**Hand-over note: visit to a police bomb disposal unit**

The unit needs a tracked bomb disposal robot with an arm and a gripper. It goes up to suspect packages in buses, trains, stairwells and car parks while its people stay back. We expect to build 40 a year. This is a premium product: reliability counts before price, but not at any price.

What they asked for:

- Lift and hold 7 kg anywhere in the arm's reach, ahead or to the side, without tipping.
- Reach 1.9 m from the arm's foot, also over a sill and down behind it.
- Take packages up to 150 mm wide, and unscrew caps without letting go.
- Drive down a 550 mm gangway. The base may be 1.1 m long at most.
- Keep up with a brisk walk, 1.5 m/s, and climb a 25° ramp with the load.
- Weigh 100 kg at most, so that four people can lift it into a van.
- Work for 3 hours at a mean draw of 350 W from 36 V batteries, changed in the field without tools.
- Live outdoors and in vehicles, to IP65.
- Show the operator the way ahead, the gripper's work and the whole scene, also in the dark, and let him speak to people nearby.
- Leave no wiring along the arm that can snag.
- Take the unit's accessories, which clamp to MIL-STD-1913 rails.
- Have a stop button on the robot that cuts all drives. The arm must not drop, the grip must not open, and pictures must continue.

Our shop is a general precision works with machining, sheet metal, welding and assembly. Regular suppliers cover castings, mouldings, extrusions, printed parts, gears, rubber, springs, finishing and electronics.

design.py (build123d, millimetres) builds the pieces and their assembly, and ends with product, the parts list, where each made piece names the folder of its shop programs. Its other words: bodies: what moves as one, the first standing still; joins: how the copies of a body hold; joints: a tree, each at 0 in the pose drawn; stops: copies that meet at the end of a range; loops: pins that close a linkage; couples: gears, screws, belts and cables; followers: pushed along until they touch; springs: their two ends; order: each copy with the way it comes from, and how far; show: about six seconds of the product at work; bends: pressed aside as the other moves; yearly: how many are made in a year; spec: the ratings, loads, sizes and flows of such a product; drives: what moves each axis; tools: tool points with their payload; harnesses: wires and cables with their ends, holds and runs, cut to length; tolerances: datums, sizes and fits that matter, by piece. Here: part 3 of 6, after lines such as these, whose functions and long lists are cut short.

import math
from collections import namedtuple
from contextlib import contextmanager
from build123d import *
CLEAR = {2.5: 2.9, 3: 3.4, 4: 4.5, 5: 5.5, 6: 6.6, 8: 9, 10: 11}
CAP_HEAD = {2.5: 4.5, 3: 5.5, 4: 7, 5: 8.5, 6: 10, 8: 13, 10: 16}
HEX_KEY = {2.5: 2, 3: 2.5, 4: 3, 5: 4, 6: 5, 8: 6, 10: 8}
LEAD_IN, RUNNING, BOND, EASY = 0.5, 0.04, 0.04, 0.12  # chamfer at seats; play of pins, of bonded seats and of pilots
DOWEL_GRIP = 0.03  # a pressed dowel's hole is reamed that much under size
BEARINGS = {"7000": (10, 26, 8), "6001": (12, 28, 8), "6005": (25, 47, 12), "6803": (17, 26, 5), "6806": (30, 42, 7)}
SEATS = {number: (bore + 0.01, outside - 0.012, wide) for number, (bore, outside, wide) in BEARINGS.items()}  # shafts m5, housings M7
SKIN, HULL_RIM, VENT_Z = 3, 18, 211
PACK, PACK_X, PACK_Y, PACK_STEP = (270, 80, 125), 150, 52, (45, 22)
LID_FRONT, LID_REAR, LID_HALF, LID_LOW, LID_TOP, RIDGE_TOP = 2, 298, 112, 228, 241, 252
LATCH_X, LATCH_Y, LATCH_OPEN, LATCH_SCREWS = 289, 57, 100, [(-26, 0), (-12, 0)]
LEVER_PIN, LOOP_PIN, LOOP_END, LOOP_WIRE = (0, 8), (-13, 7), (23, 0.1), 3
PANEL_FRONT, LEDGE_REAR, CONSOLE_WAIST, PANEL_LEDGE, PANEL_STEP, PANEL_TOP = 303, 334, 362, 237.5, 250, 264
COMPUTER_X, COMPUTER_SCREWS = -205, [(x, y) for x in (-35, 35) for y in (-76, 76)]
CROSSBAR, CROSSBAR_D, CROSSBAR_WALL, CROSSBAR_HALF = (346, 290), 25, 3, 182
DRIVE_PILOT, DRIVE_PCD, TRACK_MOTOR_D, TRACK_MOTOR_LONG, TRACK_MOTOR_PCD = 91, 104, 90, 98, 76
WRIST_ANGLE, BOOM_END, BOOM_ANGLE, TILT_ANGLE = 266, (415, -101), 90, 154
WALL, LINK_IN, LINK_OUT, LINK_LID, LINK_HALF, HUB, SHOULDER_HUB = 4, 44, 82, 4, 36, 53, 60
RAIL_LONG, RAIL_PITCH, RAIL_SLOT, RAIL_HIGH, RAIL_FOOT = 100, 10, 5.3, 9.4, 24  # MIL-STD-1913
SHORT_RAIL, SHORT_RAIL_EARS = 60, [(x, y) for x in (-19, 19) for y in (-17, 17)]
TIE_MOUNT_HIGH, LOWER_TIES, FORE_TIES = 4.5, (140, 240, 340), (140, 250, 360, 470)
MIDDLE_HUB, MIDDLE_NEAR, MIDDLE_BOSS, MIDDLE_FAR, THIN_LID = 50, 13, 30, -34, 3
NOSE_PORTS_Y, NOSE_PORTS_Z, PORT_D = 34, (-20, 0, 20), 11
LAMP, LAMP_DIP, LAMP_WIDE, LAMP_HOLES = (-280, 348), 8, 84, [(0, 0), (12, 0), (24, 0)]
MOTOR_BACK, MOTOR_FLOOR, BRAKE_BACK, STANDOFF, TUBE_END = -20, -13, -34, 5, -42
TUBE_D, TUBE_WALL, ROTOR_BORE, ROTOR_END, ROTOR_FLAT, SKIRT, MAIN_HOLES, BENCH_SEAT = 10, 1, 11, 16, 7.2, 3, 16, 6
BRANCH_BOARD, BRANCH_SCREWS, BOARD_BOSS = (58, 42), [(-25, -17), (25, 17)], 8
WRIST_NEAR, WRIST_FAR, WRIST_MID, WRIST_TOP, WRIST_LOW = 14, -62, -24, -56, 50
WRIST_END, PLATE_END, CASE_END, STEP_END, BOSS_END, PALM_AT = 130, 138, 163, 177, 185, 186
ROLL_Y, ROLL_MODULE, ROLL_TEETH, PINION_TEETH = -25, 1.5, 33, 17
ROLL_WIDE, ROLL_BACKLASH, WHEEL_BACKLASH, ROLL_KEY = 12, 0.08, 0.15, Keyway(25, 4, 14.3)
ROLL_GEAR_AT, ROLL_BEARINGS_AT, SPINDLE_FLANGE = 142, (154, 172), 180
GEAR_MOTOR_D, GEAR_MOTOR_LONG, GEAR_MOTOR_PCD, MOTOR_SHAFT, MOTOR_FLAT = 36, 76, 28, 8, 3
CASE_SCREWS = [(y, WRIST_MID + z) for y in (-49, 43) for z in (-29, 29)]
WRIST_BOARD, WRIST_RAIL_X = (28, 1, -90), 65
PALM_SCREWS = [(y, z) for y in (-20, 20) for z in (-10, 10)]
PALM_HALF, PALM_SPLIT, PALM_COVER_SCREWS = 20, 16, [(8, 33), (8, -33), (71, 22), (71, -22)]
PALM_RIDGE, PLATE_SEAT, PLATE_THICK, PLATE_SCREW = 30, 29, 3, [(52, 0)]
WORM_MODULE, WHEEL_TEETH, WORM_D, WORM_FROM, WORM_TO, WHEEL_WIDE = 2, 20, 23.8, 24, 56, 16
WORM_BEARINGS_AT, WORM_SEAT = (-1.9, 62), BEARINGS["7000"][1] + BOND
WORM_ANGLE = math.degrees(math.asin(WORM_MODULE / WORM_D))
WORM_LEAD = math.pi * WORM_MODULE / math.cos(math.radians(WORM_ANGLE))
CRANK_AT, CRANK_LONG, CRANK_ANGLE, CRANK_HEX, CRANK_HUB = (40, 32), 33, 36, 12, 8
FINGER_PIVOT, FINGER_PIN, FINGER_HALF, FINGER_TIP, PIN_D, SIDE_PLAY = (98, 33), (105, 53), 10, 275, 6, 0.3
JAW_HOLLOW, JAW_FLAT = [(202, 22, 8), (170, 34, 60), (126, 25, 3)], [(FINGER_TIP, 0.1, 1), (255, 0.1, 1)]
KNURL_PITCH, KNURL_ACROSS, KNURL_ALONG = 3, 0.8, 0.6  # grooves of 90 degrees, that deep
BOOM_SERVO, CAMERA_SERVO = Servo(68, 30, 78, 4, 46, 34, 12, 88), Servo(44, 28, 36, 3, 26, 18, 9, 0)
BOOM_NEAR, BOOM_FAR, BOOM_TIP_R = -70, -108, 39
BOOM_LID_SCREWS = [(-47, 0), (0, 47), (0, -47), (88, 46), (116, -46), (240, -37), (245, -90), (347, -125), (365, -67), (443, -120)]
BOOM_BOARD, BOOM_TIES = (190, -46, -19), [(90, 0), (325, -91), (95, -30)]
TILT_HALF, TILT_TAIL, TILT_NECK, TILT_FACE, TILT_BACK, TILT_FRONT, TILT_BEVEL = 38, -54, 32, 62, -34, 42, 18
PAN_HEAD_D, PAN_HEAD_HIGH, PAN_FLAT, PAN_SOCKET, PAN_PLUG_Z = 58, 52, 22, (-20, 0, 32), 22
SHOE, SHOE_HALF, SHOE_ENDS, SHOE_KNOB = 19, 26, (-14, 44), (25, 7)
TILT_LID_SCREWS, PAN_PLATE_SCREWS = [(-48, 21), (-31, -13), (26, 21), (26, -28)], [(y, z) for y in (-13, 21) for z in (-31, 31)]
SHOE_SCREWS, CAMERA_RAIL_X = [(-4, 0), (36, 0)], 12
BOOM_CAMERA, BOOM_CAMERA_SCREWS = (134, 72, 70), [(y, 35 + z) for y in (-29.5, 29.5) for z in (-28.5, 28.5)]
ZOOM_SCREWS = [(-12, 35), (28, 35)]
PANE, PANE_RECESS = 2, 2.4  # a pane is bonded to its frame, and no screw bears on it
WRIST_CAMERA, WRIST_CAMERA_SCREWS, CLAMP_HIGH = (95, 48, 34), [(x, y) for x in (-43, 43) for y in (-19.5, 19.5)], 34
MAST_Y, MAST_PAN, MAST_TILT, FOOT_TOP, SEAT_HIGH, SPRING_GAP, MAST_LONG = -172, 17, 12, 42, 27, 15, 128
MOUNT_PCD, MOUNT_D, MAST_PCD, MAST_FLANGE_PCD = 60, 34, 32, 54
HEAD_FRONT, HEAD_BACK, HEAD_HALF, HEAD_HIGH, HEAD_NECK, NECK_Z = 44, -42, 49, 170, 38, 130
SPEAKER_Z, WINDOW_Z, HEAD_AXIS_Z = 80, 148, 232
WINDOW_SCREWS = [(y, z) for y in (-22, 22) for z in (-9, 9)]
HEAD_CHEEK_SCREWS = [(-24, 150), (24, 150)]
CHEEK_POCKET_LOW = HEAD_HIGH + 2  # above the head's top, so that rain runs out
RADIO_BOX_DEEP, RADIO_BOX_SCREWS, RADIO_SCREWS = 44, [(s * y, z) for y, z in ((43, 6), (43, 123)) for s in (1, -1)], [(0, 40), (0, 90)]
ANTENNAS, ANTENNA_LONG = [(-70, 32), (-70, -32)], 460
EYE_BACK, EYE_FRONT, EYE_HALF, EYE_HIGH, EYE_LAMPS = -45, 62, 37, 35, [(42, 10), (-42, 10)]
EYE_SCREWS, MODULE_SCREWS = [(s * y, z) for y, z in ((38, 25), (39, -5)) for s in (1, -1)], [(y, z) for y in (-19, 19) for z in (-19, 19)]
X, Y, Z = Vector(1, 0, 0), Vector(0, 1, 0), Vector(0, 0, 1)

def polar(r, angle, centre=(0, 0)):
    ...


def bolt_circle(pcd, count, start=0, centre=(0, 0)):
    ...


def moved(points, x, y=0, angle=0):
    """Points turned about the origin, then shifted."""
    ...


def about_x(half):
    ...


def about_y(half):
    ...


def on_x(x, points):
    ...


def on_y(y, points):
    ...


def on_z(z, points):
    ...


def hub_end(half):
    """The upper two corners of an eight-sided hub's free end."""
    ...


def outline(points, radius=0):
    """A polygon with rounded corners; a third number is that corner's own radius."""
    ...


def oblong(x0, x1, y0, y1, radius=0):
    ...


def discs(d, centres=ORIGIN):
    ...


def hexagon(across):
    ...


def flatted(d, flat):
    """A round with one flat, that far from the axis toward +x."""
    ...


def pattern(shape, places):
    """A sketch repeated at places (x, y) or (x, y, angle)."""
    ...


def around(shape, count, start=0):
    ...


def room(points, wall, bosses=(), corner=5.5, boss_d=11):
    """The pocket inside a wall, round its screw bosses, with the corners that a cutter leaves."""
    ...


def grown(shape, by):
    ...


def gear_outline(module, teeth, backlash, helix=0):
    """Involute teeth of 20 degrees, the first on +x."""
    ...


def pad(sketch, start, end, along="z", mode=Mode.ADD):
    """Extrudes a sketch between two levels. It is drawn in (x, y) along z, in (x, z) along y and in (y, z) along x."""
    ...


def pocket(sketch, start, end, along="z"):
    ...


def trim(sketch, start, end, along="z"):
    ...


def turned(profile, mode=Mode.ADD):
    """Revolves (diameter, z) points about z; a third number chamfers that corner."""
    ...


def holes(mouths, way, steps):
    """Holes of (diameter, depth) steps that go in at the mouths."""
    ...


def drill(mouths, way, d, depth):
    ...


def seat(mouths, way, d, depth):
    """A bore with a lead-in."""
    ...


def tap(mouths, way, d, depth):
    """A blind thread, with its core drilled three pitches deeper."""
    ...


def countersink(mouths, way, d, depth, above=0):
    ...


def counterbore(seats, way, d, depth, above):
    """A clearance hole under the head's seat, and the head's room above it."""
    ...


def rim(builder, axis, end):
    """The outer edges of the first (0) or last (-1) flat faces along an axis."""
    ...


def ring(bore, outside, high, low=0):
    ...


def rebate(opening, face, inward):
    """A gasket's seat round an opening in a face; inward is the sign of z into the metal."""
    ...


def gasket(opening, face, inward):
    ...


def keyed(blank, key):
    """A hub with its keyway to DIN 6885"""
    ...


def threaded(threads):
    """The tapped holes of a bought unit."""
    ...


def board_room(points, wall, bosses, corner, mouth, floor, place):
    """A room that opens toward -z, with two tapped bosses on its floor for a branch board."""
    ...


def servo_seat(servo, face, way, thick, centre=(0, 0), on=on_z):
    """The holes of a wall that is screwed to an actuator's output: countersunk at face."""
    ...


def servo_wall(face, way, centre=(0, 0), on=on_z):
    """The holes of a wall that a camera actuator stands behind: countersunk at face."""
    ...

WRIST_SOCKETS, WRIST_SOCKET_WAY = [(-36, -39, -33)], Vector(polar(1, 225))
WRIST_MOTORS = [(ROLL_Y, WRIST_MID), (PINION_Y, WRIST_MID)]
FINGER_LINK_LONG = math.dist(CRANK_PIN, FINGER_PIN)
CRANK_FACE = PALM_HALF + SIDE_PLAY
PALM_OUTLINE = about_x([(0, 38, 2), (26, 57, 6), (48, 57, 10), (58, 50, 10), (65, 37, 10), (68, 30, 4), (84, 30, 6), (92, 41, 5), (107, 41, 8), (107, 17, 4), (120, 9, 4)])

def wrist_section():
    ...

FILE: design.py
def make_gear_case():
    _, outside, wide = SEATS["6806"]
    upper, lower = ROLL_BEARINGS_AT
    with BuildPart() as case:
        pad(wrist_section(), PLATE_END, CASE_END, "x")
        pad(outline([(WRIST_TOP + 0.5, WRIST_MID - 30.5, 30.4), (37, WRIST_MID - 30.5, 5), (37, WRIST_MID + 30.5, 5), (WRIST_TOP + 0.5, WRIST_MID + 30.5, 30.4)]), CASE_END, STEP_END, "x")
        pad(discs(60, WRIST_MOTORS[:1]), STEP_END, BOSS_END, "x")
        # The gears' room and the spindle's two bearing seats
        pocket(room([(WRIST_TOP, WRIST_FAR), (WRIST_LOW, WRIST_FAR), (WRIST_LOW, WRIST_NEAR), (WRIST_TOP, WRIST_NEAR)], SKIN, CASE_SCREWS, 6.5, 8), PLATE_END, upper + 1, "x")
        pocket(oblong(ROLL_Y + 25, 34, WRIST_MID - 27.5, WRIST_MID + 27.5, 6.5), upper + 1, STEP_END - SKIN, "x")
        drill(on_x(PLATE_END, WRIST_MOTORS[:1]), X, outside - 3, 50)
        seat(on_x(upper + 1, WRIST_MOTORS[:1]), X, outside, wide - 1)
        drill(on_x(BOSS_END, WRIST_MOTORS[:1]), -X, 56, BOSS_END - lower - wide)
        seat(on_x(lower + wide, WRIST_MOTORS[:1]), -X, outside, wide)
        counterbore(on_x(CASE_END - 4, CASE_SCREWS), -X, 3, 25, 4)
    return case.part


def make_roll_spindle():
    (upper, lower), journal, bore = ROLL_BEARINGS_AT, SEATS["6806"][0], WORM_SEAT
    with BuildPart() as spindle:
        turned([(16, PLATE_END + 1), (25 - RUNNING / 2, PLATE_END + 1, 0.3), (25 - RUNNING / 2, ROLL_GEAR_AT - 1.3), (23.9, ROLL_GEAR_AT - 1.3), (23.9, ROLL_GEAR_AT), (25 - RUNNING / 2, ROLL_GEAR_AT), (25 - RUNNING / 2, upper + 0.2), (journal, upper + 0.2, LEAD_IN), (journal, lower + 7), (33, lower + 7),
                (33, SPINDLE_FLANGE), (55, SPINDLE_FLANGE), (55, PALM_AT), (29 - RUNNING, PALM_AT), (29 - RUNNING, PALM_AT + 6, 0.3), (bore, PALM_AT + 6, 0.3), (bore, PALM_AT - 2), (20, PALM_AT - 2), (20, PALM_AT - 3), (16, PALM_AT - 3)])
        countersink(on_z(SPINDLE_FLANGE, PALM_SCREWS), Z, 4, 6)
        pocket(oblong(-2, 2, ROLL_GEAR_AT + 1, ROLL_GEAR_AT + 11, 1.99), 10, 14, "x")
    return spindle.part


def roll_gear(teeth):
    with BuildPart() as gear:
        pad(teeth, 0, ROLL_WIDE - 1)
        pad(discs(33), ROLL_WIDE - 1, ROLL_WIDE)
        seat([(0, 0, ROLL_WIDE)], -Z, ROLL_KEY.bore, ROLL_WIDE)
    return gear.part


def make_roll_gear():
    return keyed(roll_gear(gear_outline(ROLL_MODULE, ROLL_TEETH, ROLL_BACKLASH)), ROLL_KEY)


def make_roll_pinion():
    with BuildPart() as gear:
        pad(gear_outline(ROLL_MODULE, PINION_TEETH, ROLL_BACKLASH), 0, ROLL_WIDE)
        pocket(flatted(MOTOR_SHAFT, MOTOR_FLAT), 0, ROLL_WIDE)
    return gear.part


def coupling(bore):
    with BuildPart() as sleeve:
        turned([(0, 0), (14, 0, LEAD_IN), (14, 24, LEAD_IN), (0, 24)])
        pocket(bore, 0, 24)
    return sleeve.part


def make_worm_coupling():
    return coupling(flatted(MOTOR_SHAFT, MOTOR_FLAT))


def worm_blank():
    journal, tail, tip, root = SEATS["7000"][0], MOTOR_SHAFT - BOND, WORM_D + 2 * WORM_MODULE, WORM_D - 2.5 * WORM_MODULE
    with BuildPart() as blank:
        turned([(0, -31), (tail, -31, LEAD_IN), (tail, -19.5), (journal, -19.5, LEAD_IN), (journal, 6.1), (14, 6.1), (14, WORM_FROM), (root - 1, WORM_FROM), (tip, WORM_FROM + 2), (tip, WORM_TO - 2), (root - 1, WORM_TO), (14, WORM_TO), (14, 62), (journal, 62), (journal, 70, LEAD_IN), (0, 70)])
        pocket(oblong(MOTOR_FLAT - BOND / 2, 6, -5, 5), -31, -19.5)
    return blank.part


def worm_gap(radius):
    """Half the width of the worm's groove at a radius."""
    return WORM_LEAD / 4 + 0.1 + (radius - WORM_D / 2) * math.tan(math.radians(20))


def make_worm():
    root, over = WORM_D / 2 - 1.25 * WORM_MODULE, WORM_D / 2 + WORM_MODULE + 0.3
    with BuildPart() as groove:
        with BuildLine():
            Helix(WORM_LEAD, WORM_LEAD, WORM_D / 2)
        with BuildSketch(Plane.XZ):
            add(outline(about_x([(root, worm_gap(root)), (over, worm_gap(over))])))
        sweep(is_frenet=True)
    with BuildPart() as worm:
        add(worm_blank())
        for turn in range(-3, 3):
            with Locations((0, 0, CRANK_AT[0] + turn * WORM_LEAD)):
                add(groove.part, mode=Mode.SUBTRACT)
    return worm.part


def wheel_hub():
    turned([(CRANK_HEX, -CRANK_FACE), (18 - RUNNING, -CRANK_FACE, LEAD_IN), (18 - RUNNING, CRANK_FACE, LEAD_IN), (CRANK_HEX, CRANK_FACE)])


def wheel_blank():
    with BuildPart() as blank:
        add(ring(CRANK_HEX, WORM_MODULE * (WHEEL_TEETH / math.cos(math.radians(WORM_ANGLE)) + 2), WHEEL_WIDE / 2, -WHEEL_WIDE / 2))
        wheel_hub()
    return blank.part


def worm_wheel(phase):
    """The two wheels meet the worm half a lead apart, so their teeth stand differently to their hexagons."""
    twist = math.degrees(WHEEL_WIDE * math.sin(math.radians(WORM_ANGLE)) / (WORM_MODULE * WHEEL_TEETH / 2))
    teeth = gear_outline(WORM_MODULE, WHEEL_TEETH, WHEEL_BACKLASH, WORM_ANGLE).face().moved(Location((0, 0, -WHEEL_WIDE / 2), phase - twist / 2))
    with BuildPart() as wheel:
        add(Solid.extrude_linear_with_rotation(teeth, (0, 0, 0), (0, 0, WHEEL_WIDE), twist))
        wheel_hub()
        pocket(hexagon(CRANK_HEX + EASY), -CRANK_FACE, CRANK_FACE)
    return wheel.part


def make_rear_worm_wheel():
    return worm_wheel(-90 - CRANK_ANGLE)


def make_front_worm_wheel():
    return worm_wheel(90 + CRANK_ANGLE + 180 / WHEEL_TEETH)


def make_crank_axle():
    half = CRANK_FACE + CRANK_HUB - 0.4
    with BuildPart() as axle:
        pad(hexagon(CRANK_HEX), -half, half)
        for s in (1, -1):
            tap([(0, 0, s * half)], Z * -s, 4, 9)
    return axle.part


def make_palm():
    wheels, pivots, bore = about_x([CRANK_AT]), about_x([FINGER_PIVOT]), WORM_SEAT
    with BuildPart() as palm:
        pad(outline(PALM_OUTLINE), -PALM_HALF, PALM_SPLIT)
        chamfer(rim(palm, Axis.Z, 0), 1.5)
        # Rooms of the worm, its bearing and its wheels
        drill(on_z(PALM_SPLIT, wheels), -Z, 46, PALM_SPLIT + WHEEL_WIDE / 2 + 0.2)
        holes([(0, 0, 0)], X, [(30, 0), (29, LEAD_IN), (29, 60), (bore, 60), (bore, 70), (20, 70), (20, 72)])
        drill(on_z(PALM_SPLIT, wheels), -Z, 18, 40)
        pocket(oblong(76, 110, -11, 11, 6.5), -PALM_SPLIT, PALM_SPLIT)
        drill(on_z(PALM_SPLIT, pivots), -Z, PIN_D, 40)
        for s in (1, -1):
            pocket(oblong(82, 130, -FINGER_HALF - SIDE_PLAY, FINGER_HALF + SIDE_PLAY, 4.5), s * 17, s * 45, "y")
        tap(on_x(0, PALM_SCREWS), X, 4, 12)
        tap(on_z(PALM_SPLIT, PALM_COVER_SCREWS), -Z, 4, 10)
    return palm.part


def centre_plate_outline():
    return outline(about_x([(47, 11), (55, 11), (74, 4.5)]), 3.2)


def make_centre_plate():
    with BuildPart() as plate:
        pad(centre_plate_outline(), PLATE_SEAT, PLATE_SEAT + PLATE_THICK)
        drill(on_z(PLATE_SEAT, PLATE_SCREW), Z, CLEAR[4], PLATE_THICK)
    return plate.part


def make_palm_cover():
    with BuildPart() as cover:
        pad(outline(PALM_OUTLINE), PALM_SPLIT, PALM_HALF)
        chamfer(rim(cover, Axis.Z, -1), 1.5)
        pad(outline(about_x([(4.5, 20.5), (22, 17, 9), (58, 14), (80, 9, 9), (114, 6.5)]), 2), PALM_HALF, PALM_RIDGE)
        chamfer(rim(cover, Axis.Z, -1), 1.5)
        pocket(grown(centre_plate_outline(), 0.2), PLATE_SEAT, PALM_RIDGE)
        pocket(oblong(77, 108, -2, 2, 1.9), PALM_RIDGE - 6, PALM_RIDGE)
        pocket(oblong(9, 43, -8.5, 8.5, 6.5), PALM_SPLIT, PALM_RIDGE - SKIN)
        tap(on_z(PLATE_SEAT, PLATE_SCREW), -Z, 4, 7)
        pad(discs(46 - EASY, about_x([CRANK_AT])), PALM_SPLIT - 1.5, PALM_SPLIT)  # pilots
        pad(discs(26, about_x([CRANK_AT])), WHEEL_WIDE / 2 + 0.2, PALM_SPLIT)
        drill(on_z(PALM_HALF, about_x([CRANK_AT])), -Z, 18, 20)
        drill(on_z(PALM_HALF, about_x([FINGER_PIVOT])), -Z, PIN_D, 4)
        drill(on_z(PALM_HALF, PALM_COVER_SCREWS), -Z, CLEAR[4], 4)
    return cover.part


def crank(bore):
    with BuildPart() as lever:
        pad(outline(about_x([(-12, 14.4, 11.9), (CRANK_LONG + 6, 5, 5.9)])), 0, 5)
        pad(discs(22), 5, CRANK_HUB)
        pocket(bore, 0, CRANK_HUB)
        drill([(CRANK_LONG, 0, 5)], -Z, PIN_D, 5)
    return lever.part


def make_crank():
    return crank(hexagon(CRANK_HEX + EASY))


def make_finger_link():
    with BuildPart() as link:
        pad(oblong(-6, FINGER_LINK_LONG + 6, -6, 6, 5.9), -PALM_HALF, PALM_HALF)
        pocket(oblong(6, 60, -FINGER_HALF - SIDE_PLAY, FINGER_HALF + SIDE_PLAY, 4.5), -6, 6, "y")
        for s in (1, -1):
            pocket(oblong(7, FINGER_LINK_LONG - 7, s * 16, s * 30, 3.5), -6, 6, "y")
        drill(on_z(PALM_HALF, [(0, 0), (FINGER_LINK_LONG, 0)]), -Z, PIN_D, 2 * PALM_HALF)
    return link.part


def finger_blank():
    back = [(89, 25, 7), (89, 38, 7), (98, 61, 7), (171, 60, 12), (257, 9, 8), (FINGER_TIP, 9, 2)]
    jaw = [*JAW_FLAT, (236, 11, 6), (212, 9, 2), *JAW_HOLLOW, (116, 29, 6), (106, 24, 4)]
    windows = [[(115, 37), (117, 53), (127, 53), (125, 35)], [(132, 35), (134, 53), (146, 53), (144, 37)], [(151, 38), (153, 53), (166, 53), (164, 39)], [(171, 39), (173, 51), (186, 44), (183, 35)]]
    with BuildPart() as finger:
        pad(outline(back + jaw), -FINGER_HALF, FINGER_HALF)
        for window in windows:
            pocket(outline(window, 3.2), -FINGER_HALF, FINGER_HALF)
        drill(on_z(FINGER_HALF, [(196, 34), (214, 22)]), -Z, 7, 2 * FINGER_HALF)
        drill(on_z(FINGER_HALF, [FINGER_PIVOT, FINGER_PIN]), -Z, PIN_D, 2 * FINGER_HALF)
        pocket(oblong(118, 166, -4, 4, 3.9), 57.5, 62, "y")
    return finger.part


def knurl_lines():
    """The roots of the jaw's grooves: (x, y) of those across it, and the paths of those along it."""
    with BuildLine(mode=Mode.PRIVATE) as line:
        FilletPolyline(*(p[:2] for p in JAW_HOLLOW), radius=JAW_HOLLOW[1][2])
    hollow, (tip, y, _) = line.wire().trim(0.08, 0.95), JAW_FLAT[0]
    count = round(hollow.length / KNURL_PITCH)
    stations = [Vector(tip - KNURL_PITCH * k, y) for k in range(1, 7)] + [hollow @ (k / count) for k in range(count + 1)]
    paths = [Wire.make_polygon([(tip + 1, y), (JAW_FLAT[1][0] - 3, y)], close=False), hollow]
    return [(at.X, at.Y + KNURL_ACROSS) for at in stations], [path.moved(Pos(0, KNURL_ALONG, KNURL_PITCH * (k + 0.5))) for path in paths for k in range(-3, 3)]


def make_finger():
    (across, along), vee = knurl_lines(), outline([(0, 0), (-1.4, -1.4), (1.4, -1.4)])
    with BuildPart() as finger:
        add(finger_blank())
        for path in along:
            with BuildSketch(Plane(path @ 0, x_dir=Z, z_dir=path % 0)):
                add(vee)
            sweep(path=path, mode=Mode.SUBTRACT)
        pocket(pattern(vee, across), -FINGER_HALF, FINGER_HALF)
    return finger.part


def pin(half):
    with BuildPart() as part:
        turned([(0, -half), (PIN_D - RUNNING, -half, 0.3), (PIN_D - RUNNING, half, 0.3), (0, half)])
        for s in (1, -1):
            tap([(0, 0, s * half)], Z * -s, 4, 9.5)
    return part.part


def make_finger_pin():
    return pin(PALM_HALF - 0.1)


def make_crank_pin():
    return pin(CRANK_FACE + 4.9)


def make_pin_cap():
    with BuildPart() as cap:
        turned([(CLEAR[4], 0), (17, 0), (17, 3.5, 1), (CLEAR[4], 3.5)])
        countersink([(0, 0, 3.5)], -Z, 4, 3.5)
    return cap.part


RAIL_JAW = [(8.3, 3.4), (10.8, 5.9), (10.8, 6.7), (8.1, RAIL_HIGH)]  # MIL-STD-1913
DOVETAIL_HALF = RAIL_JAW[0][0] + RAIL_HIGH - RAIL_JAW[0][1]


def clamp_section():
    return [*about_y([(8.3, 1), (17, 1), (17, 18), (11, 24), (11, CLAMP_HIGH)]), *about_y(RAIL_JAW)[::-1]]


def make_rail_clamp():
    with BuildPart() as clamp:
        pad(outline(clamp_section()), -48, 22, "x")
        drill([(x, -17, 6.3) for x in (-35, 5)], Y, 4, 9)
        tap([(x, 0, CLAMP_HIGH) for x in (-28, 0)], -Z, 4, 10)
    return clamp.part


def make_wrist_camera_case():
    long, wide, high = WRIST_CAMERA
    shape = about_x([(-long / 2, wide / 2), (long / 2, wide / 2)])
    with BuildPart() as case:
        pad(outline(shape, 3), 0, high)
        chamfer(rim(case, Axis.Z, 0), 2)
        pocket(room(shape, WALL, WRIST_CAMERA_SCREWS, 4.5, 8), WALL, high)
        tap(on_z(high, WRIST_CAMERA_SCREWS), -Z, 3, 7)
        drill([(x, 0, 0) for x in (-28, 0)], Z, CLEAR[4], WALL)
        drill([(long / 2, 0, 16)], -X, 20, WALL)
        drill([(-long / 2, 0, 18)], X, 12, WALL)
    return case.part


def make_wrist_camera_lid():
    long, wide, _ = WRIST_CAMERA
    with BuildPart() as lid:
        pad(oblong(-long / 2, long / 2, -wide / 2, wide / 2, 3), 0, 4)
        pocket(pattern(oblong(-37, 37, -2.1, 2.1, 2), [(0, 8 * k) for k in range(-2, 3)]), 2, 4)
        countersink(on_z(4, WRIST_CAMERA_SCREWS), -Z, 3, 4)
    return lid.part


# ---------------------------------------------------------------- camera boom

BOOM_TIP = moved([(-41, -BOOM_TIP_R, 30), (BOOM_TIP_R, -BOOM_TIP_R, BOOM_TIP_R - 0.1), (BOOM_TIP_R, BOOM_TIP_R, BOOM_TIP_R - 0.1), (-85, BOOM_TIP_R, 20)], *BOOM_END)
BOOM_ROOT = [(139, 3, 20), (90, 52), *about_x(hub_end(52)[::-1]), (117, -52, 20)]
BOOM_ROOM = ([*BOOM_ROOT, BOOM_TIP[0], *(polar(BOOM_TIP_R, angle, BOOM_END) for angle in range(-90, 91, 30)), BOOM_TIP[-1]], 3.5, BOOM_LID_SCREWS, 5.5)


def make_boom_gasket():
    return gasket(room(*BOOM_ROOM, 9), BOOM_FAR, 1)


def make_boom():
    with BuildPart() as boom:
        pad(outline(BOOM_ROOT + BOOM_TIP, 4), BOOM_FAR, BOOM_NEAR)
        chamfer(rim(boom, Axis.Z, -1), 1.5)
        board_room(*BOOM_ROOM, BOOM_FAR, BOOM_NEAR - SKIN, BOOM_BOARD)
        rebate(room(*BOOM_ROOM, 9), BOOM_FAR, 1)
        tap(on_z(BOOM_FAR, BOOM_LID_SCREWS), Z, 3, 8)
        seat([(0, 0, BOOM_NEAR)], -Z, BOOM_SERVO.d, 3)
        drill(on_z(BOOM_NEAR, bolt_circle(BOOM_SERVO.pcd, 4, 45)), -Z, CLEAR[BOOM_SERVO.screw], 3)
    return boom.part


def make_boom_lid():
    with BuildPart() as lid:
        pad(outline(BOOM_ROOT + BOOM_TIP, 4), BOOM_FAR - THIN_LID, BOOM_FAR)
        countersink(on_z(BOOM_FAR - THIN_LID, BOOM_LID_SCREWS), Z, 3, THIN_LID)
        servo_seat(CAMERA_SERVO, BOOM_FAR, -Z, THIN_LID, BOOM_END)
    return lid.part


def tilt_outline(front=TILT_FRONT - TILT_BEVEL + THIN_LID):
    """The lid's outline, or the housing's with its own front."""
    return [(TILT_TAIL, front, 0), (TILT_TAIL, 12, 10), (-29, -27, 10), (5, -27, 10.5), (19, TILT_BACK + 1, 10), (TILT_NECK, TILT_BACK + 1, 0), (TILT_NECK, front, 0)]


def pan_octagon():
    flat = TILT_HALF - TILT_BEVEL
    return outline(about_x([(TILT_BACK, flat, 3), (TILT_BACK + TILT_BEVEL, TILT_HALF, 3), (TILT_FRONT - TILT_BEVEL, TILT_HALF), (TILT_FRONT, flat)]))


def tilt_room():
    return room(tilt_outline(), WALL, TILT_LID_SCREWS, 8.5, 9)


def make_tilt_gasket():
    return gasket(tilt_room(), THIN_LID - TILT_HALF, 1)


def make_tilt_housing():
    with BuildPart() as housing:
        pad(outline(tilt_outline(TILT_FRONT)), -TILT_HALF + THIN_LID, TILT_HALF)
        trim(outline(about_x([(TILT_BACK, TILT_HALF), (TILT_FRONT - TILT_BEVEL, TILT_HALF), (TILT_FRONT, TILT_HALF - TILT_BEVEL)])), TILT_TAIL, TILT_NECK, "x")
        pad(pan_octagon(), TILT_NECK, TILT_FACE, "x")
        # Rooms of the two actuators
        pocket(tilt_room(), -TILT_HALF, TILT_HALF - WALL)
        rebate(tilt_room(), THIN_LID - TILT_HALF, 1)
        holes([(TILT_FACE, 0, 0)], -X, [(59, 0), (59, TILT_FACE - 33), (CAMERA_SERVO.d, TILT_FACE - 33), (CAMERA_SERVO.d, TILT_FACE - 27)])
        pocket(oblong(16, TILT_FRONT - WALL, -19, 19, 10.5), -38, TILT_FACE, "x")
        servo_wall(TILT_HALF, -Z)
        tap(on_z(-TILT_HALF + THIN_LID, TILT_LID_SCREWS), Z, 3, 7)
        tap(on_x(TILT_FACE, PAN_PLATE_SCREWS), -X, 3, 8)
    return housing.part


def make_tilt_lid():
    with BuildPart() as lid:
        pad(outline(tilt_outline()), -TILT_HALF, -TILT_HALF + THIN_LID)
        countersink(on_z(-TILT_HALF, TILT_LID_SCREWS), Z, 3, THIN_LID)
    return lid.part


def make_pan_plate():
    with BuildPart() as plate:
        pad(pan_octagon(), 0, WALL)
        servo_wall(WALL, -Z)
        countersink(on_z(WALL, PAN_PLATE_SCREWS), -Z, 3, WALL)
    return plate.part


def pan_head_blank():
    d = PAN_HEAD_D
    with BuildPart() as head:
        turned([(CAMERA_SERVO.bore, 0), (d, 0, LEAD_IN), (d, 6), (d - 12, 6), (d - 12, 11), (d, 11), (d, PAN_HEAD_HIGH, 1), (26, PAN_HEAD_HIGH), (26, WALL), (CAMERA_SERVO.bore, WALL)])
    return head.part


def make_pan_head():
    """A base disc, a neck, and a post with a flat on each side and a square recess before and behind."""
    with BuildPart() as head:
        add(pan_head_blank())
        for s in (1, -1):
            pocket(oblong(-PAN_HEAD_D, PAN_HEAD_D, s * PAN_FLAT, s * PAN_HEAD_D), 6, PAN_HEAD_HIGH)
            pocket(oblong(s * PAN_SOCKET[0], -s * PAN_HEAD_D, PAN_SOCKET[2] - 15, PAN_SOCKET[2] + 13.5), -PAN_FLAT, PAN_FLAT, "y")
        drill(on_z(0, bolt_circle(CAMERA_SERVO.out_pcd, 4, 45)), Z, CLEAR[3], WALL)
        tap(on_z(PAN_HEAD_HIGH, SHORT_RAIL_EARS), -Z, 4, 9)
        drill([PAN_SOCKET], X, 12, 10)
        drill([(0, PAN_FLAT, PAN_PLUG_Z)], -Y, 16, 14)  # reaches the socket's solder cups
    return head.part


def shoe_blank():
    with BuildPart() as shoe:
        pad(oblong(*SHOE_ENDS, -SHOE_HALF, SHOE_HALF, 2), 3, SHOE)
        pocket(oblong(*SHOE_ENDS, -RAIL_JAW[0][0], RAIL_JAW[0][0]), 0, RAIL_HIGH)
        countersink(on_z(RAIL_HIGH, SHOE_SCREWS), Z, 4, SHOE)
        drill(on_y(SHOE_HALF, [SHOE_KNOB]), -Y, 4, SHOE_HALF)
        drill(on_y(SHOE_HALF, [SHOE_KNOB]), -Y, CLEAR[4], 6)
    return shoe.part


def make_camera_shoe():
    with BuildPart() as shoe:
        add(shoe_blank())
        pocket(outline(about_y([RAIL_JAW[0], (DOVETAIL_HALF, RAIL_HIGH)])), *SHOE_ENDS, "x")
    return shoe.part


def boom_camera_section():
    _, wide, high = BOOM_CAMERA
    return outline(about_y([(wide / 2 - 5, 0), (wide / 2, 5), (wide / 2, high - 5), (wide / 2 - 5, high)]))


def make_boom_camera_case():
    long, wide, high = BOOM_CAMERA
    with BuildPart() as case:
        pad(boom_camera_section(), -long / 2, long / 2 - 5, "x")
        pocket(room([(-wide / 2, 0), (wide / 2, 0), (wide / 2, high), (-wide / 2, high)], WALL, BOOM_CAMERA_SCREWS, 10.5, 8), -long / 2 + WALL, long / 2, "x")
        tap(on_x(long / 2 - 5, BOOM_CAMERA_SCREWS), -X, 3, 7)
        drill(on_z(0, SHOE_SCREWS), Z, 4, 5)
        drill(on_z(high, moved(SHORT_RAIL_EARS, CAMERA_RAIL_X)), -Z, 4, 8)
        countersink(on_y(wide / 2, ZOOM_SCREWS), -Y, 3, WALL)
        drill([(-long / 2, 0, high / 2)], X, 12, 8)
    return case.part


def make_boom_camera_front():
    with BuildPart() as front:
        pad(boom_camera_section(), 0, 5)
        holes([(0, BOOM_CAMERA[2] / 2, 5)], -Z, [(50, 0), (46, 2), (46, 5 - PANE_RECESS), (52, 5 - PANE_RECESS), (52, 5)])
        countersink(on_z(5, BOOM_CAMERA_SCREWS), -Z, 3, 5)
    return front.part


# ---------------------------------------------------------------- mast

MOUNTS, SEAT_SCREWS = bolt_circle(MOUNT_PCD, 3, 60), bolt_circle(MAST_PCD, 3)
MAST_SOCKETS, MAST_TURN = [(0, 20, 34), (0, 20, 58)], 45  # turned from inboard toward the stern


def make_mast_foot():
    with BuildPart() as foot:
        pad(outline(about_y([(14, -38, 5), (23, -16, 10), (23, FOOT_TOP)])), -20, 20, "y")
        seat([(0, 20, 0)], -Y, CROSSBAR_D, 40)
        pocket(oblong(-2.6, 2.6, -40, -8), -20, 20, "y")  # the clamp's slit
        for y in (-10, 10):
            counterbore([(-10, y, -25)], X, 6, 8, 14)
            drill([(0, y, -25)], X, 6, 24)
        tap(on_z(FOOT_TOP, SEAT_SCREWS), -Z, 4, 7)
    return foot.part


def make_spring_seat():
    with BuildPart() as cups:
        with BuildSketch() as trefoil:
            add(discs(MOUNT_D + 6, MOUNTS))
            Circle(22)
            fillet([v for v in trefoil.vertices() if abs(math.hypot(v.X, v.Y) - 22) < 0.01 and abs(v.Y) > 0.01], 4.5)
        extrude(amount=SEAT_HIGH)
        chamfer(rim(cups, Axis.Z, 0), 2)
        drill(on_z(SEAT_HIGH, MOUNTS), -Z, MOUNT_D + 1, SEAT_HIGH - 8)
        countersink(on_z(0, MOUNTS), Z, 6, 8)
        counterbore(on_z(10.5, SEAT_SCREWS), -Z, 4, 11, SEAT_HIGH)
    return cups.part


def make_mast():
    with BuildPart() as mast:
        turned([(0, 0), (46, 0, LEAD_IN), (46, 20), (44, 21), (44, MAST_LONG - 14), (64, MAST_LONG - 14, 1), (64, MAST_LONG - 8), (32, MAST_LONG - 8), (32, 20), (0, 20)])
        tap(on_z(0, bolt_circle(MAST_PCD, 3, MAST_TURN)), Z, 4, 8)
        drill(on_z(MAST_LONG - 8, bolt_circle(MAST_FLANGE_PCD, 4, 45 + MAST_TURN)), -Z, CLEAR[4], 6)
        holes(MAST_SOCKETS, -Y, [(22, -3), (22, 0), (12, 0), (12, 8)])
    return mast.part


def make_mast_cap():
    with BuildPart() as cap:
        turned([(0, 4), (30, 4), (30, 0), (64, 0), (64, 8, 1), (0, 8)])
        drill(on_z(0, bolt_circle(MAST_FLANGE_PCD, 4, 45)), Z, 4, 8)
        drill([(0, 0, 4)], Z, CAMERA_SERVO.bore, WALL)
        countersink(on_z(4, bolt_circle(CAMERA_SERVO.out_pcd, 4, 45)), Z, 3, WALL)
    return cap.part


HEAD_OUTLINE = about_y([(HEAD_HALF, 0, 3), (HEAD_HALF, NECK_Z), (HEAD_NECK, NECK_Z), (HEAD_NECK, HEAD_HIGH)])
SPEAKER_SCREWS = bolt_circle(78, 4, 45, (0, SPEAKER_Z))


def make_mast_head():
    with BuildPart() as head:
        pad(outline(HEAD_OUTLINE), HEAD_BACK, HEAD_FRONT, "x")
        pocket(room(HEAD_OUTLINE, WALL, RADIO_BOX_SCREWS, 10.5, 9), HEAD_BACK, HEAD_FRONT - WALL, "x")
        pocket(outline([(HEAD_FRONT - 3, 0), (HEAD_FRONT, 0), (HEAD_FRONT, 3)]), -HEAD_HALF, HEAD_HALF, "y")
        servo_wall(0, Z)
        drill([(HEAD_FRONT, 0, SPEAKER_Z)], -X, 68, WALL)
        drill(on_x(HEAD_FRONT, SPEAKER_SCREWS), -X, CLEAR[3], WALL)
        drill([(HEAD_FRONT, 0, WINDOW_Z)], -X, 20, WALL)
        drill(on_x(HEAD_FRONT, moved(WINDOW_SCREWS, 0, WINDOW_Z)), -X, 3, WALL)
        tap(on_x(HEAD_BACK, RADIO_BOX_SCREWS), X, 3, 8)
        drill([(0, HEAD_NECK, 148)], -Y, 11, WALL + 1)
        for s in (1, -1):
            drill(on_y(s * HEAD_NECK, HEAD_CHEEK_SCREWS), Y * -s, 4, WALL + 1)
            pocket(pattern(oblong(-28, 30, -2.6, 2.6, 2.55), [(0, 52 + 12 * k) for k in range(5)]), s * (HEAD_HALF - 1.5), s * HEAD_HALF, "y")  # cooling flutes
    return head.part


def make_radio_box():
    shape, back = about_y([(HEAD_HALF, 0), (HEAD_HALF, HEAD_HIGH)]), HEAD_BACK - RADIO_BOX_DEEP
    with BuildPart() as box:
        pad(outline(shape, 3), back, HEAD_BACK, "x")
        chamfer(rim(box, Axis.X, 0), 2)
        pocket(room(about_y([(HEAD_HALF, 0), (HEAD_HALF, HEAD_HIGH - WALL)]), WALL, RADIO_BOX_SCREWS, 5.5, 10), back + WALL, HEAD_BACK, "x")
        counterbore(on_x(HEAD_BACK - 34, RADIO_BOX_SCREWS), X, 3, 34, 10)
        countersink(on_x(back, RADIO_SCREWS), X, 4, WALL)
        drill(on_z(HEAD_HIGH, ANTENNAS), -Z, 12, 2 * WALL)
    return box.part


def head_cheek():
    with BuildPart() as cheek:
        pad(outline([(HEAD_BACK, NECK_Z), (HEAD_FRONT - 2, NECK_Z), (HEAD_FRONT - 2, HEAD_HIGH, 10), (24, HEAD_HIGH + 24, 20), (22, HEAD_AXIS_Z + 24, 22), (HEAD_BACK, HEAD_AXIS_Z + 24, 22)]), 0, HEAD_HALF - HEAD_NECK, "y")
    return cheek.part


def make_drive_cheek():
    thick = HEAD_HALF - HEAD_NECK
    with BuildPart() as cheek:
        add(head_cheek())
        pocket(oblong(-3.6, 3.6, 142, HEAD_AXIS_Z + 4, 3.5), 0, thick - 2, "y")  # the wires' way, filled with sealant at both ends
        pocket(oblong(HEAD_BACK + WALL, 19, CHEEK_POCKET_LOW, HEAD_AXIS_Z - 16, 6.5), 0, thick - 2, "y")
        countersink(on_y(thick, bolt_circle(CAMERA_SERVO.out_pcd, 4, 45, (0, HEAD_AXIS_Z))), -Y, 3, thick)
        countersink(on_y(thick, HEAD_CHEEK_SCREWS), -Y, 4, thick)
    return cheek.part


def make_idle_cheek():
    thick = HEAD_HALF - HEAD_NECK
    with BuildPart() as cheek:
        add(head_cheek())
        pocket(oblong(HEAD_BACK + WALL, 19, CHEEK_POCKET_LOW, HEAD_AXIS_Z - 8, 6.5), 2, thick, "y")
        drill([(0, 0, HEAD_AXIS_Z)], Y, 6 - DOWEL_GRIP, thick)
        countersink(on_y(0, HEAD_CHEEK_SCREWS), Y, 4, thick)
    return cheek.part


def eye_face():
    return outline(about_y([(EYE_HALF - 8, -EYE_HIGH, 0), (EYE_HALF, -EYE_HIGH + 8, 0), (EYE_HALF, -14, 6), (58, -4, 12), (58, 22, 12), (EYE_HALF, EYE_HIGH, 6)]))


def make_mast_camera_case():
    with BuildPart() as case:
        pad(outline(about_y([(EYE_HALF - 8, -EYE_HIGH), (EYE_HALF, -EYE_HIGH + 8), (EYE_HALF, EYE_HIGH - 8), (EYE_HALF - 8, EYE_HIGH)])), EYE_BACK, EYE_FRONT, "x")
        pad(eye_face(), 42, EYE_FRONT, "x")
        pocket(oblong(-EYE_HALF + WALL, EYE_HALF - WALL, -EYE_HIGH + WALL, EYE_HIGH - WALL, 8.5), EYE_BACK + 8, EYE_FRONT, "x")
        pocket(oblong(-53, 53, 0, 20, 9.9), EYE_FRONT - 8, EYE_FRONT, "x")
        servo_wall(EYE_HALF, -Y, on=on_y)
        holes([(0, -EYE_HALF, 0)], Y, [(13, 0), (13, SIDE_PLAY), (8, SIDE_PLAY), (8, WALL)])
        tap(on_x(EYE_FRONT, EYE_SCREWS), -X, 3, 7)
    return case.part


def make_mast_camera_front():
    with BuildPart() as front:
        pad(eye_face(), 0, 10)
        chamfer(rim(front, Axis.Z, -1), 2)
        holes([(0, 0, 10)], -Z, [(46, 0), (40, 3), (40, 5), (30.5, 5), (30.5, 10)])
        holes(on_z(10, EYE_LAMPS), -Z, [(22, 0), (18, 2), (18, 10)])
        countersink(on_z(10, EYE_SCREWS + MODULE_SCREWS), -Z, 3, 10)
    return front.part

def make_window_frame():
    with BuildPart() as frame:
        pad(outline(about_y([(12, -18), (27, -14), (27, 14), (12, 18)]), 4), 0, 4)
        holes([(0, 0, 4)], -Z, [(26, 0), (24, 1), (24, 4 - PANE_RECESS), (28, 4 - PANE_RECESS), (28, 4)])
        drill(on_z(4, WINDOW_SCREWS), -Z, CLEAR[3], 4)
    return frame.part


# ---------------------------------------------------------------- bought parts


def screw(kind, d, length):
    head, shank = CAP_HEAD[d], [(0, -length), (d, -length, 0.1 * d)]
    profile, top = {
        "Cap": ([(d, 0), (head, 0), (head, d, 0.1 * d)], d),
        "Countersunk": ([(d, -0.62 * d), (2.24 * d, 0)], 0),
        "Button": ([(d, 0), (1.85 * d, 0), (1.85 * d, 0.1 * d), (1.5 * d, 0.38 * d), (d, 0.55 * d)], 0.55 * d),
        "Set": ([(d, 0)], 0),
    }[kind]
    with BuildPart() as part:
        turned([*shank, *profile, (0, top)])
        pocket(hexagon(HEX_KEY[d] if kind == "Cap" else 0.6 * d), top - d / 2, top)
    return part.part


def dowel(d, length):
    with BuildPart() as part:
        turned([(0, 0), (d, 0, 0.4), (d, length, 0.4), (0, length)])
    return part.part


def bearing_inner(number):
    bore, outside, wide = BEARINGS[number]
    race = bore + 0.32 * (outside - bore)
    with BuildPart() as part:
        turned([(bore, 0, 0.3), (race, 0), (race, wide), (bore, wide, 0.3)])
    return part.part


def bearing_outer(number):
    bore, outside, wide = BEARINGS[number]
    gap, race = bore + 0.32 * (outside - bore) + 0.1, outside - 0.3 * (outside - bore)
    with BuildPart() as part:
        turned([(gap, 0.4), (race, 0.4), (race, 0), (outside, 0, 0.3), (outside, wide, 0.3), (race, wide), (race, wide - 0.4), (gap, wide - 0.4)])
    return part.part


def joint_seal(g):
    with BuildPart() as seal:
        Torus(g.od / 2 + SKIRT - 0.25, 0.75)
    return seal.part


def pane(d):
    with BuildPart() as glass:
        pad(discs(d - 0.2), 0, PANE)
    return glass.part


def key(wide, length):
    with BuildPart() as part:
        pad(oblong(-wide / 2, wide / 2, 0, length, wide / 2 - 0.01), 0, wide, "x")
    return part.part


def make_encoder_magnet():
    return ring(TUBE_D + BOND, 15, TUBE_END + 4, TUBE_END)


def make_shaft_seal():
    with BuildPart() as seal:
        turned([(47, 0), (47, 7), (34, 7), (31.8, 2), (34, 1), (36, 5), (44, 5), (44, 0)])
    return seal.part


def make_pivot_bush():
    with BuildPart() as bush:
        turned([(16, -11), (18, -11), (18, 0), (24, 0), (24, 1), (16, 1)])
    return bush.part


def make_tilt_bush():
    with BuildPart() as bush:
        turned([(6, -3), (7.4, -3), (8, -2.5), (8, 0), (12, 0), (12, 1, 0.1), (6, 1, 0.3)])
    return bush.part


def make_tube_plug():
    bore = CROSSBAR_D - 2 * CROSSBAR_WALL
    barbs = [(bore + d, z + rise) for z in (-11, -8, -5) for d, rise in ((-1, 0), (0.5, 2), (-1, 2))]
    with BuildPart() as plug:
        turned([(0, 0), (bore - 3, 0), (bore - 3, -11), *barbs, (bore - 1, 0), (CROSSBAR_D, 0), (CROSSBAR_D, 1.5, 1), (0, 1.5)])
    return plug.part


def make_vent():
    with BuildPart() as vent:
        pad(discs(12), -10, 0)
        pad(hexagon(16), 0, 5)
    return vent.part


def make_circlip():
    with BuildPart() as clip:
        add(ring(23.9, 30, 1.2))
        pocket(oblong(-20, 0, -1, 1), 0, 1.2)
    return clip.part


def make_standoff():
    with BuildPart() as post:
        pad(hexagon(5.5), 0, STANDOFF)
        pad(discs(3), -5, 0)
        drill([(0, 0, STANDOFF)], -Z, 3, 4.2)
    return post.part


def make_tie_bar():
    with BuildPart() as post:
        pad(hexagon(7), 0, 100)
        pad(discs(4), -6, 0)
    return post.part


def make_tie_mount():
    with BuildPart() as mount:
        pad(oblong(-9.5, 9.5, -9.5, 9.5, 2), 0, 1.5)
        pad(oblong(-5, 5, -3, 3), 1.5, TIE_MOUNT_HIGH)
        pocket(oblong(-2.5, 2.5, -3, 3), 1.5, 3.3)
    return mount.part


TRACK_MOTOR_THREADS = [(on_z(0, bolt_circle(TRACK_MOTOR_PCD, 4)), -Z, 6, 14)]


def make_track_motor():
    with BuildPart() as case:
        turned([(0, -TRACK_MOTOR_LONG), (TRACK_MOTOR_D - 6, -TRACK_MOTOR_LONG, 2), (TRACK_MOTOR_D - 6, -82), (TRACK_MOTOR_D, -82, 1), (TRACK_MOTOR_D, 0, 1), (47 - RUNNING, 0), (47 - RUNNING, 3), (34, 3), (34, 0), (28.1, 0), (28.1, -20), (0, -20)])
        pocket(oblong(-50, -40, -25, 25), -TRACK_MOTOR_LONG, -44)  # the sockets' face
        threaded(TRACK_MOTOR_THREADS)
    return case.part


def make_track_motor_shaft():
    with BuildPart() as shaft:
        pad(discs(28), -20, 1.5)
        pad(oblong(-13, 13, -4.9, 4.9), 1.5, 11.5)
    return shaft.part


GEAR_MOTOR_THREADS = [(on_z(0, bolt_circle(GEAR_MOTOR_PCD, 4, 45)), -Z, 3, 6)]


def make_wrist_gear_motor():
    with BuildPart() as case:
        turned([(0, -GEAR_MOTOR_LONG), (GEAR_MOTOR_D - 1, -GEAR_MOTOR_LONG, 1), (GEAR_MOTOR_D - 1, -40), (GEAR_MOTOR_D, -40), (GEAR_MOTOR_D, 0, LEAD_IN), (19 - RUNNING, 0), (19 - RUNNING, 3), (MOTOR_SHAFT, 3), (MOTOR_SHAFT, -12), (0, -12)])
        threaded(GEAR_MOTOR_THREADS)
    return case.part


def make_wrist_gear_motor_shaft():
    with BuildPart() as shaft:
        pad(discs(MOTOR_SHAFT - BOND), -12, 11.5)
        pad(flatted(MOTOR_SHAFT - BOND, MOTOR_FLAT - BOND / 2), 11.5, 23.5)
    return shaft.part


def servo_threads(servo):
    """The case's and the output's tapped holes."""
    case = (on_z(-8, bolt_circle(servo.pcd, 4, 45)), Z, servo.screw, 6) if servo.flange else (on_z(-5, bolt_circle(servo.pcd, 4, 45)), -Z, servo.screw, 8)
    return [case], [(on_z(0, bolt_circle(servo.out_pcd, 4, 45)), -Z, servo.screw, 8)]


def servo_case(servo):
    back = -5 - servo.long
    front = [(servo.d - RUNNING, -8), (servo.flange, -8), (servo.flange, -2, LEAD_IN), (servo.out + 0.1, -2)] if servo.flange else [(servo.d - RUNNING, -5, LEAD_IN), (servo.out + 0.1, -5)]
    with BuildPart() as case:
        turned([(servo.bore, back, 1.5), (servo.d - RUNNING, back, 1), *front, (servo.out + 0.1, -14), (servo.bore, -14)])
        threaded(servo_threads(servo)[0])
    return case.part


def servo_output(servo):
    with BuildPart() as output:
        add(ring(servo.bore, servo.out, 0, -14))
        threaded(servo_threads(servo)[1])
    return output.part


def make_battery_pack():
    with BuildPart() as pack:
        pad(oblong(-PACK[0] / 2, PACK[0] / 2, -PACK[1] / 2, PACK[1] / 2, 11), 0, PACK[2])
        chamfer(rim(pack, Axis.Z, 0) + rim(pack, Axis.Z, -1), 2)
        pocket(oblong(-PACK[0] / 2, -PACK[0] / 2 + PACK_STEP[0], -22, 22), PACK[2] - PACK_STEP[1], PACK[2])  # the socket's recess
    return pack.part


def make_computer():
    with BuildPart() as box:
        pad(oblong(-42, 42, -82, 82, 3), 0, 3)
        pad(oblong(-42, 42, -69, 69, 3), 3, 24)
        pocket(pattern(oblong(-2, 2, -70, 70), [(9 * k, 0) for k in range(-4, 5)]), 21, 24)
        drill(on_z(3, COMPUTER_SCREWS), -Z, CLEAR[3], 3)
    return box.part


RADIO_DEEP, HEAD_BOARD_Z = 22, 62
RADIO_THREADS = [(on_z(0, RADIO_SCREWS), Z, 4, 8), (on_z(RADIO_DEEP, moved(BRANCH_SCREWS, 0, HEAD_BOARD_Z)), -Z, 3, 6)]


def make_radio():
    with BuildPart() as radio:
        pad(oblong(-34, 34, 20, 110, 3), 0, RADIO_DEEP)
        threaded(RADIO_THREADS)
    return radio.part


def make_antenna():
    with BuildPart() as antenna:
        turned([(0, -10), (12, -10), (12, 0), (20, 0), (20, 16, 1), (17, 18), (17, 84), (15, 86), (15, ANTENNA_LONG, 2), (0, ANTENNA_LONG)])
    return antenna.part


SPEAKER_THREADS = [(on_z(0, bolt_circle(78, 4, 45)), Z, 3, 5)]


def make_loudspeaker():
    with BuildPart() as speaker:
        turned([(0, -26), (40, -26), (40, -16), (66, -6), (66, 0), (92, 0), (92, 6, 2), (82, 8), (78, 6), (60, 9), (30, 11), (0, 11.5)])
        threaded(SPEAKER_THREADS)
    return speaker.part


MODULE_THREADS = [(on_z(0, MODULE_SCREWS), -Z, 3, 7)]


def make_drive_camera():
    with BuildPart() as camera:
        pad(oblong(-23, 23, -23, 23, 4), -7, 0)
        pad(oblong(-15, 15, -15, 15, 2), -22, -7)
        turned([(0, 0), (30, 0), (30, 4.6), (24, 4.6), (14, 2), (0, 3.5)])
        threaded(MODULE_THREADS)
    return camera.part


ZOOM_THREADS = [(on_y(32, ZOOM_SCREWS), -Y, 3, 8)]


def make_zoom_camera():
    with BuildPart() as camera:
        pad(oblong(-25, 25, 10, 60, 9), -30, 42, "x")
        pad(oblong(24, 32, 26, 44), -20, 36, "x")
        pad(discs(46, [(0, BOOM_CAMERA[2] / 2)]), 42, 60, "x")
        holes([(60, 0, BOOM_CAMERA[2] / 2)], -X, [(42, 0), (26, 4)])
        threaded(ZOOM_THREADS)
    return camera.part


def make_wrist_camera():
    with BuildPart() as camera:
        turned([(0, -14), (18, -14), (18, -6), (20, -6), (20, 0), (40, 0), (40, 4), (47, 4, 1), (47, 47, 1), (41, 47), (36, 41), (0, 43)])
    return camera.part


def make_thermal_camera():
    with BuildPart() as camera:
        pad(oblong(-12, 12, -12, 12, 2), -22, 0)
        pad(discs(20 - 2 * BOND), 0, 3.6)
    return camera.part


def make_spot_lamp():
    with BuildPart() as lamp:
        turned([(0, 0), (18 - 2 * BOND, 0), (18 - 2 * BOND, 8), (15, 8), (6, 3), (0, 5)])
    return lamp.part


def make_nose_lamp():
    with BuildPart() as module:
        pad(oblong(-7, 7, -28, 28, 5), -4, 0)
        pad(discs(PORT_D - 0.2, [(0, z) for z in NOSE_PORTS_Z]), 0, 2.5)
        holes([(0, z, 2.5) for z in NOSE_PORTS_Z], -Z, [(9, 0), (4, 2)])
    return module.part


LAMP_THREADS = [(on_z(s * LAMP_WIDE / 2, LAMP_HOLES[::2]), Z * -s, 6, 12) for s in (1, -1)]


def make_lamp_body():
    half = LAMP_WIDE / 2
    with BuildPart() as lamp:
        pad(outline(about_x([(-52, 32, 3), (4, 32, 45), (46, 12, 14)])), -half, half)
        chamfer(rim(lamp, Axis.Z, 0) + rim(lamp, Axis.Z, -1), 2)
        pocket(pattern(oblong(-2.2, 2.2, 0, 30), [(x, s * min(22, 20 - 0.42 * x), 90 - 90 * s) for x in range(-34, 30, 7) for s in (1, -1)]), -half + 8, half - 8)
        pocket(oblong(-21, 21, -half + 7, half - 7), -52, -36, "x")
        pad(discs(20), 44, 60, "x")
        for s in (1, -1):
            drill(on_z(s * half, LAMP_HOLES[1:2]), Z * -s, 11, 4)  # a socket in either side
        threaded(LAMP_THREADS)
    return lamp.part


def make_lamp_reflector():
    with BuildPart() as reflector:
        pad(oblong(-21, 21, -LAMP_WIDE / 2 + 7, LAMP_WIDE / 2 - 7), -48, -36, "x")
        holes([(-48, 0, z) for z in (-17.5, 17.5)], X, [(33, 0), (24, 6), (8, 10)])
    return reflector.part


def make_lamp_lens():
    with BuildPart() as lens:
        pad(oblong(-21, 21, -LAMP_WIDE / 2 + 7, LAMP_WIDE / 2 - 7), -50, -48, "x")
    return lens.part


def make_round_socket():
    with BuildPart() as socket:
        turned([(0, -7), (12, -7), (12, 0), (21, 0), (21, 3, LEAD_IN), (16, 3), (16, 11), (0, 11)])
    return socket.part


PLUG_LONG = 64


def plug(body):
    with BuildPart() as part:
        turned([(0, 11), (16, 11), (16, 4), *body])
    return part.part


def make_camera_plug():
    return plug([(26, 4, 1), (26, 24, 1), (21, 25), (21, 50), (15, 54), (15, PLUG_LONG - 2), (9, PLUG_LONG), (0, PLUG_LONG)])


LEAD_D, COIL_D, COIL_PITCH, GLAND_LONG = 6, 25, 7.2, 16
WRIST_LEAD_END, BOOM_LEAD_END = (-WRIST_CAMERA[0] / 2 - GLAND_LONG, 0, 18), (-BOOM_CAMERA[0] / 2 - GLAND_LONG, 0, BOOM_CAMERA[2] / 2)


def coiled_lead(gland, coil, half_turns, lead_out, inside=0):
    """A coiled lead in its camera's frame: pairs of arcs through (point, heading) stations, from the gland to the plug."""
    wound = [(coil.from_local_coords((*polar(COIL_D / 2, 180 * k), COIL_PITCH * k / 2)), coil.y_dir * (-1) ** k) for k in range(half_turns + 1)]
    stations = [(Vector(at), way.normalized()) for at, way in [(gland, -X), *wound, *lead_out]]
    with BuildPart() as cord:
        with BuildLine():
            for (start, first), (end, last) in zip(stations, stations[1:]):
                span, ahead, turn = (end - start).length ** 2, (end - start).dot(first + last), 2 - 2 * first.dot(last)
                middle = (start + end + (first - last) * span / (ahead + math.sqrt(ahead**2 + turn * span))) / 2
                TangentArc(start, middle, tangent=first)
                TangentArc(end, middle, tangent=-last)
            if inside:
                Line(X * inside + gland, gland)
        with BuildSketch(Plane(X * inside + gland, z_dir=X)):
            Circle(LEAD_D / 2)
        sweep()
    return cord.part


def make_wrist_camera_lead():
    plug_way = Vector(1, 0, -1).normalized()
    x, y, z = WRIST_SOCKETS[0]
    plug = Vector(x - WRIST_RAIL_X, z - WRIST_MID + 4, WRIST_TOP - CLAMP_HIGH - y) - plug_way * PLUG_LONG
    return coiled_lead(WRIST_LEAD_END, Plane((-117, 28, 4), Z, -X), 23, [((-210, 7, -4), Vector(-2, -5, 1)), ((-194, -5, 0), X), (plug, plug_way)])


def make_boom_camera_lead():
    plug = Vector(PAN_SOCKET) - (PLUG_LONG, 0, PAN_HEAD_HIGH + SHOE)
    return coiled_lead(BOOM_LEAD_END, Plane((-124, 0, 40), -Y, (1, 0, -4)), 17, [(plug, X)], GLAND_LONG + 7)


def make_short_plug():
    return plug([(19, 4), (19, 14, 1), (9, 20), (0, 20)])


def make_dust_cap():
    return plug([(19, 4), (19, 12), (25, 12), (25, 17, 1), (0, 17)])


def make_blanking_plug():
    with BuildPart() as stopper:
        turned([(0, -7), (16, -7, LEAD_IN), (16, 0), (21, 0), (21, 4, LEAD_IN), (17, 4), (17, 2.5), (13, 2.5), (13, 4), (0, 4)])
        pocket(hexagon(8), -1, 4)
    return stopper.part


KNOB_LONG = 16


def make_clamp_knob():
    with BuildPart() as knob:
        turned([(0, -KNOB_LONG), (4, -KNOB_LONG, 0.4), (4, 0), (8, 0), (8, 6), (16, 6), (16, 9.5), (0, 9.5)])
        pocket(around(outline([(7.5, 0), (8.2, -0.7), (8.2, 0.7)]), 24), 6, 9.5)
    return knob.part


def make_cable_gland():
    with BuildPart() as gland:
        turned([(0, -7), (12, -7), (12, 10), (14, 10), (14, GLAND_LONG, 2.5), (0, GLAND_LONG)])
        pad(hexagon(15), 0, 10)
        drill([(0, 0, GLAND_LONG)], -Z, LEAD_D + 0.2, GLAND_LONG + 7)
    return gland.part


def make_spring_terminal():
    with BuildPart() as post:
        turned([(0, -6), (6, -6), (6, 0), (11, 0), (11, 6), (9.5, 6), (9.5, 26, 1.5), (0, 26)])
        drill([(0, 5, 15)], -Y, 2.5, 10)
    return post.part


def make_light_pipe():
    with BuildPart() as pipe:
        turned([(0, -5), (5, -5), (5, 0), (8, 0), (8, 1.5), (5.5, 3.6), (0, 4.6)])
    return pipe.part


def make_switch_body():
    with BuildPart() as body:
        turned([(0, -26), (14, -26), (14, -9), (16, -9), (16, 0), (22, 0), (22, 6, 1), (10.1, 6), (10.1, 0), (12.1, 0), (12.1, -5), (0, -5)])
    return body.part


def make_stop_button():
    with BuildPart() as button:
        turned([(0, -2), (12, -2), (12, 0), (10, 0), (10, 10), (28, 10), (28, 16), (20, 19), (0, 20)])
    return button.part


def make_switch_knob():
    with BuildPart() as knob:
        turned([(0, -5), (12, -5), (12, 0), (10, 0), (10, 6.2), (19, 6.2), (19, 10), (0, 10)])
        pad(oblong(-11, 11, -3, 3, 2), 10, 19)
    return knob.part


LATCH_THREADS = [(on_z(0, LATCH_SCREWS), Z, 3, 5.5)]
KEEPER_LOW = PANEL_LEDGE - LID_TOP


def make_latch_base():
    with BuildPart() as base:
        pad(oblong(-31, 5, -9, 9, 2), 0, 1.5)
        pad(outline([(-30, 1.5), (3, 1.5), (3, 11, 2.9), (-3, 11, 2.9), (-3, 5.5), (-30, 5.5)]), -5, 5, "y")
        pad(discs(LOOP_WIRE, [LEVER_PIN]), -7, 7, "y")
        threaded(LATCH_THREADS)
    return base.part


def make_latch_lever():
    with BuildPart() as lever:
        pad(outline([(4.5, 3.5, 4.4), (4.5, 13, 4.4), (-20, 13, 20), (-34, 10, 6), (-44, 13), (-44, 11.5), (-32, 5.5), (-20, 3.5)]), -7, 7, "y")
        pocket(outline([(5, 0), (5, 11.5), (-22, 11.5), (-26, 5.5), (-33, 5.5), (-33, 0)]), -5.1, 5.1, "y")
        pocket(discs(LOOP_WIRE + 0.05, [LEVER_PIN, LOOP_PIN]), -7, 7, "y")
    return lever.part


def make_latch_loop():
    """Its pull passes 3.5 under the lever's pin, and so keeps the lever shut."""
    long = math.dist(LOOP_PIN, LOOP_END)
    with BuildPart() as loop:
        pad(oblong(-LOOP_WIRE / 2, long + LOOP_WIRE / 2, -7.1 - LOOP_WIRE, 7.1 + LOOP_WIRE, LOOP_WIRE + 0.1), -LOOP_WIRE / 2, LOOP_WIRE / 2)
        pocket(oblong(LOOP_WIRE / 2, long - LOOP_WIRE / 2, -7.1, 7.1, 0.1), -LOOP_WIRE, LOOP_WIRE)
        fillet(loop.edges().filter_by(Axis.Z, reverse=True), LOOP_WIRE / 2 - 0.02)
    return loop.part
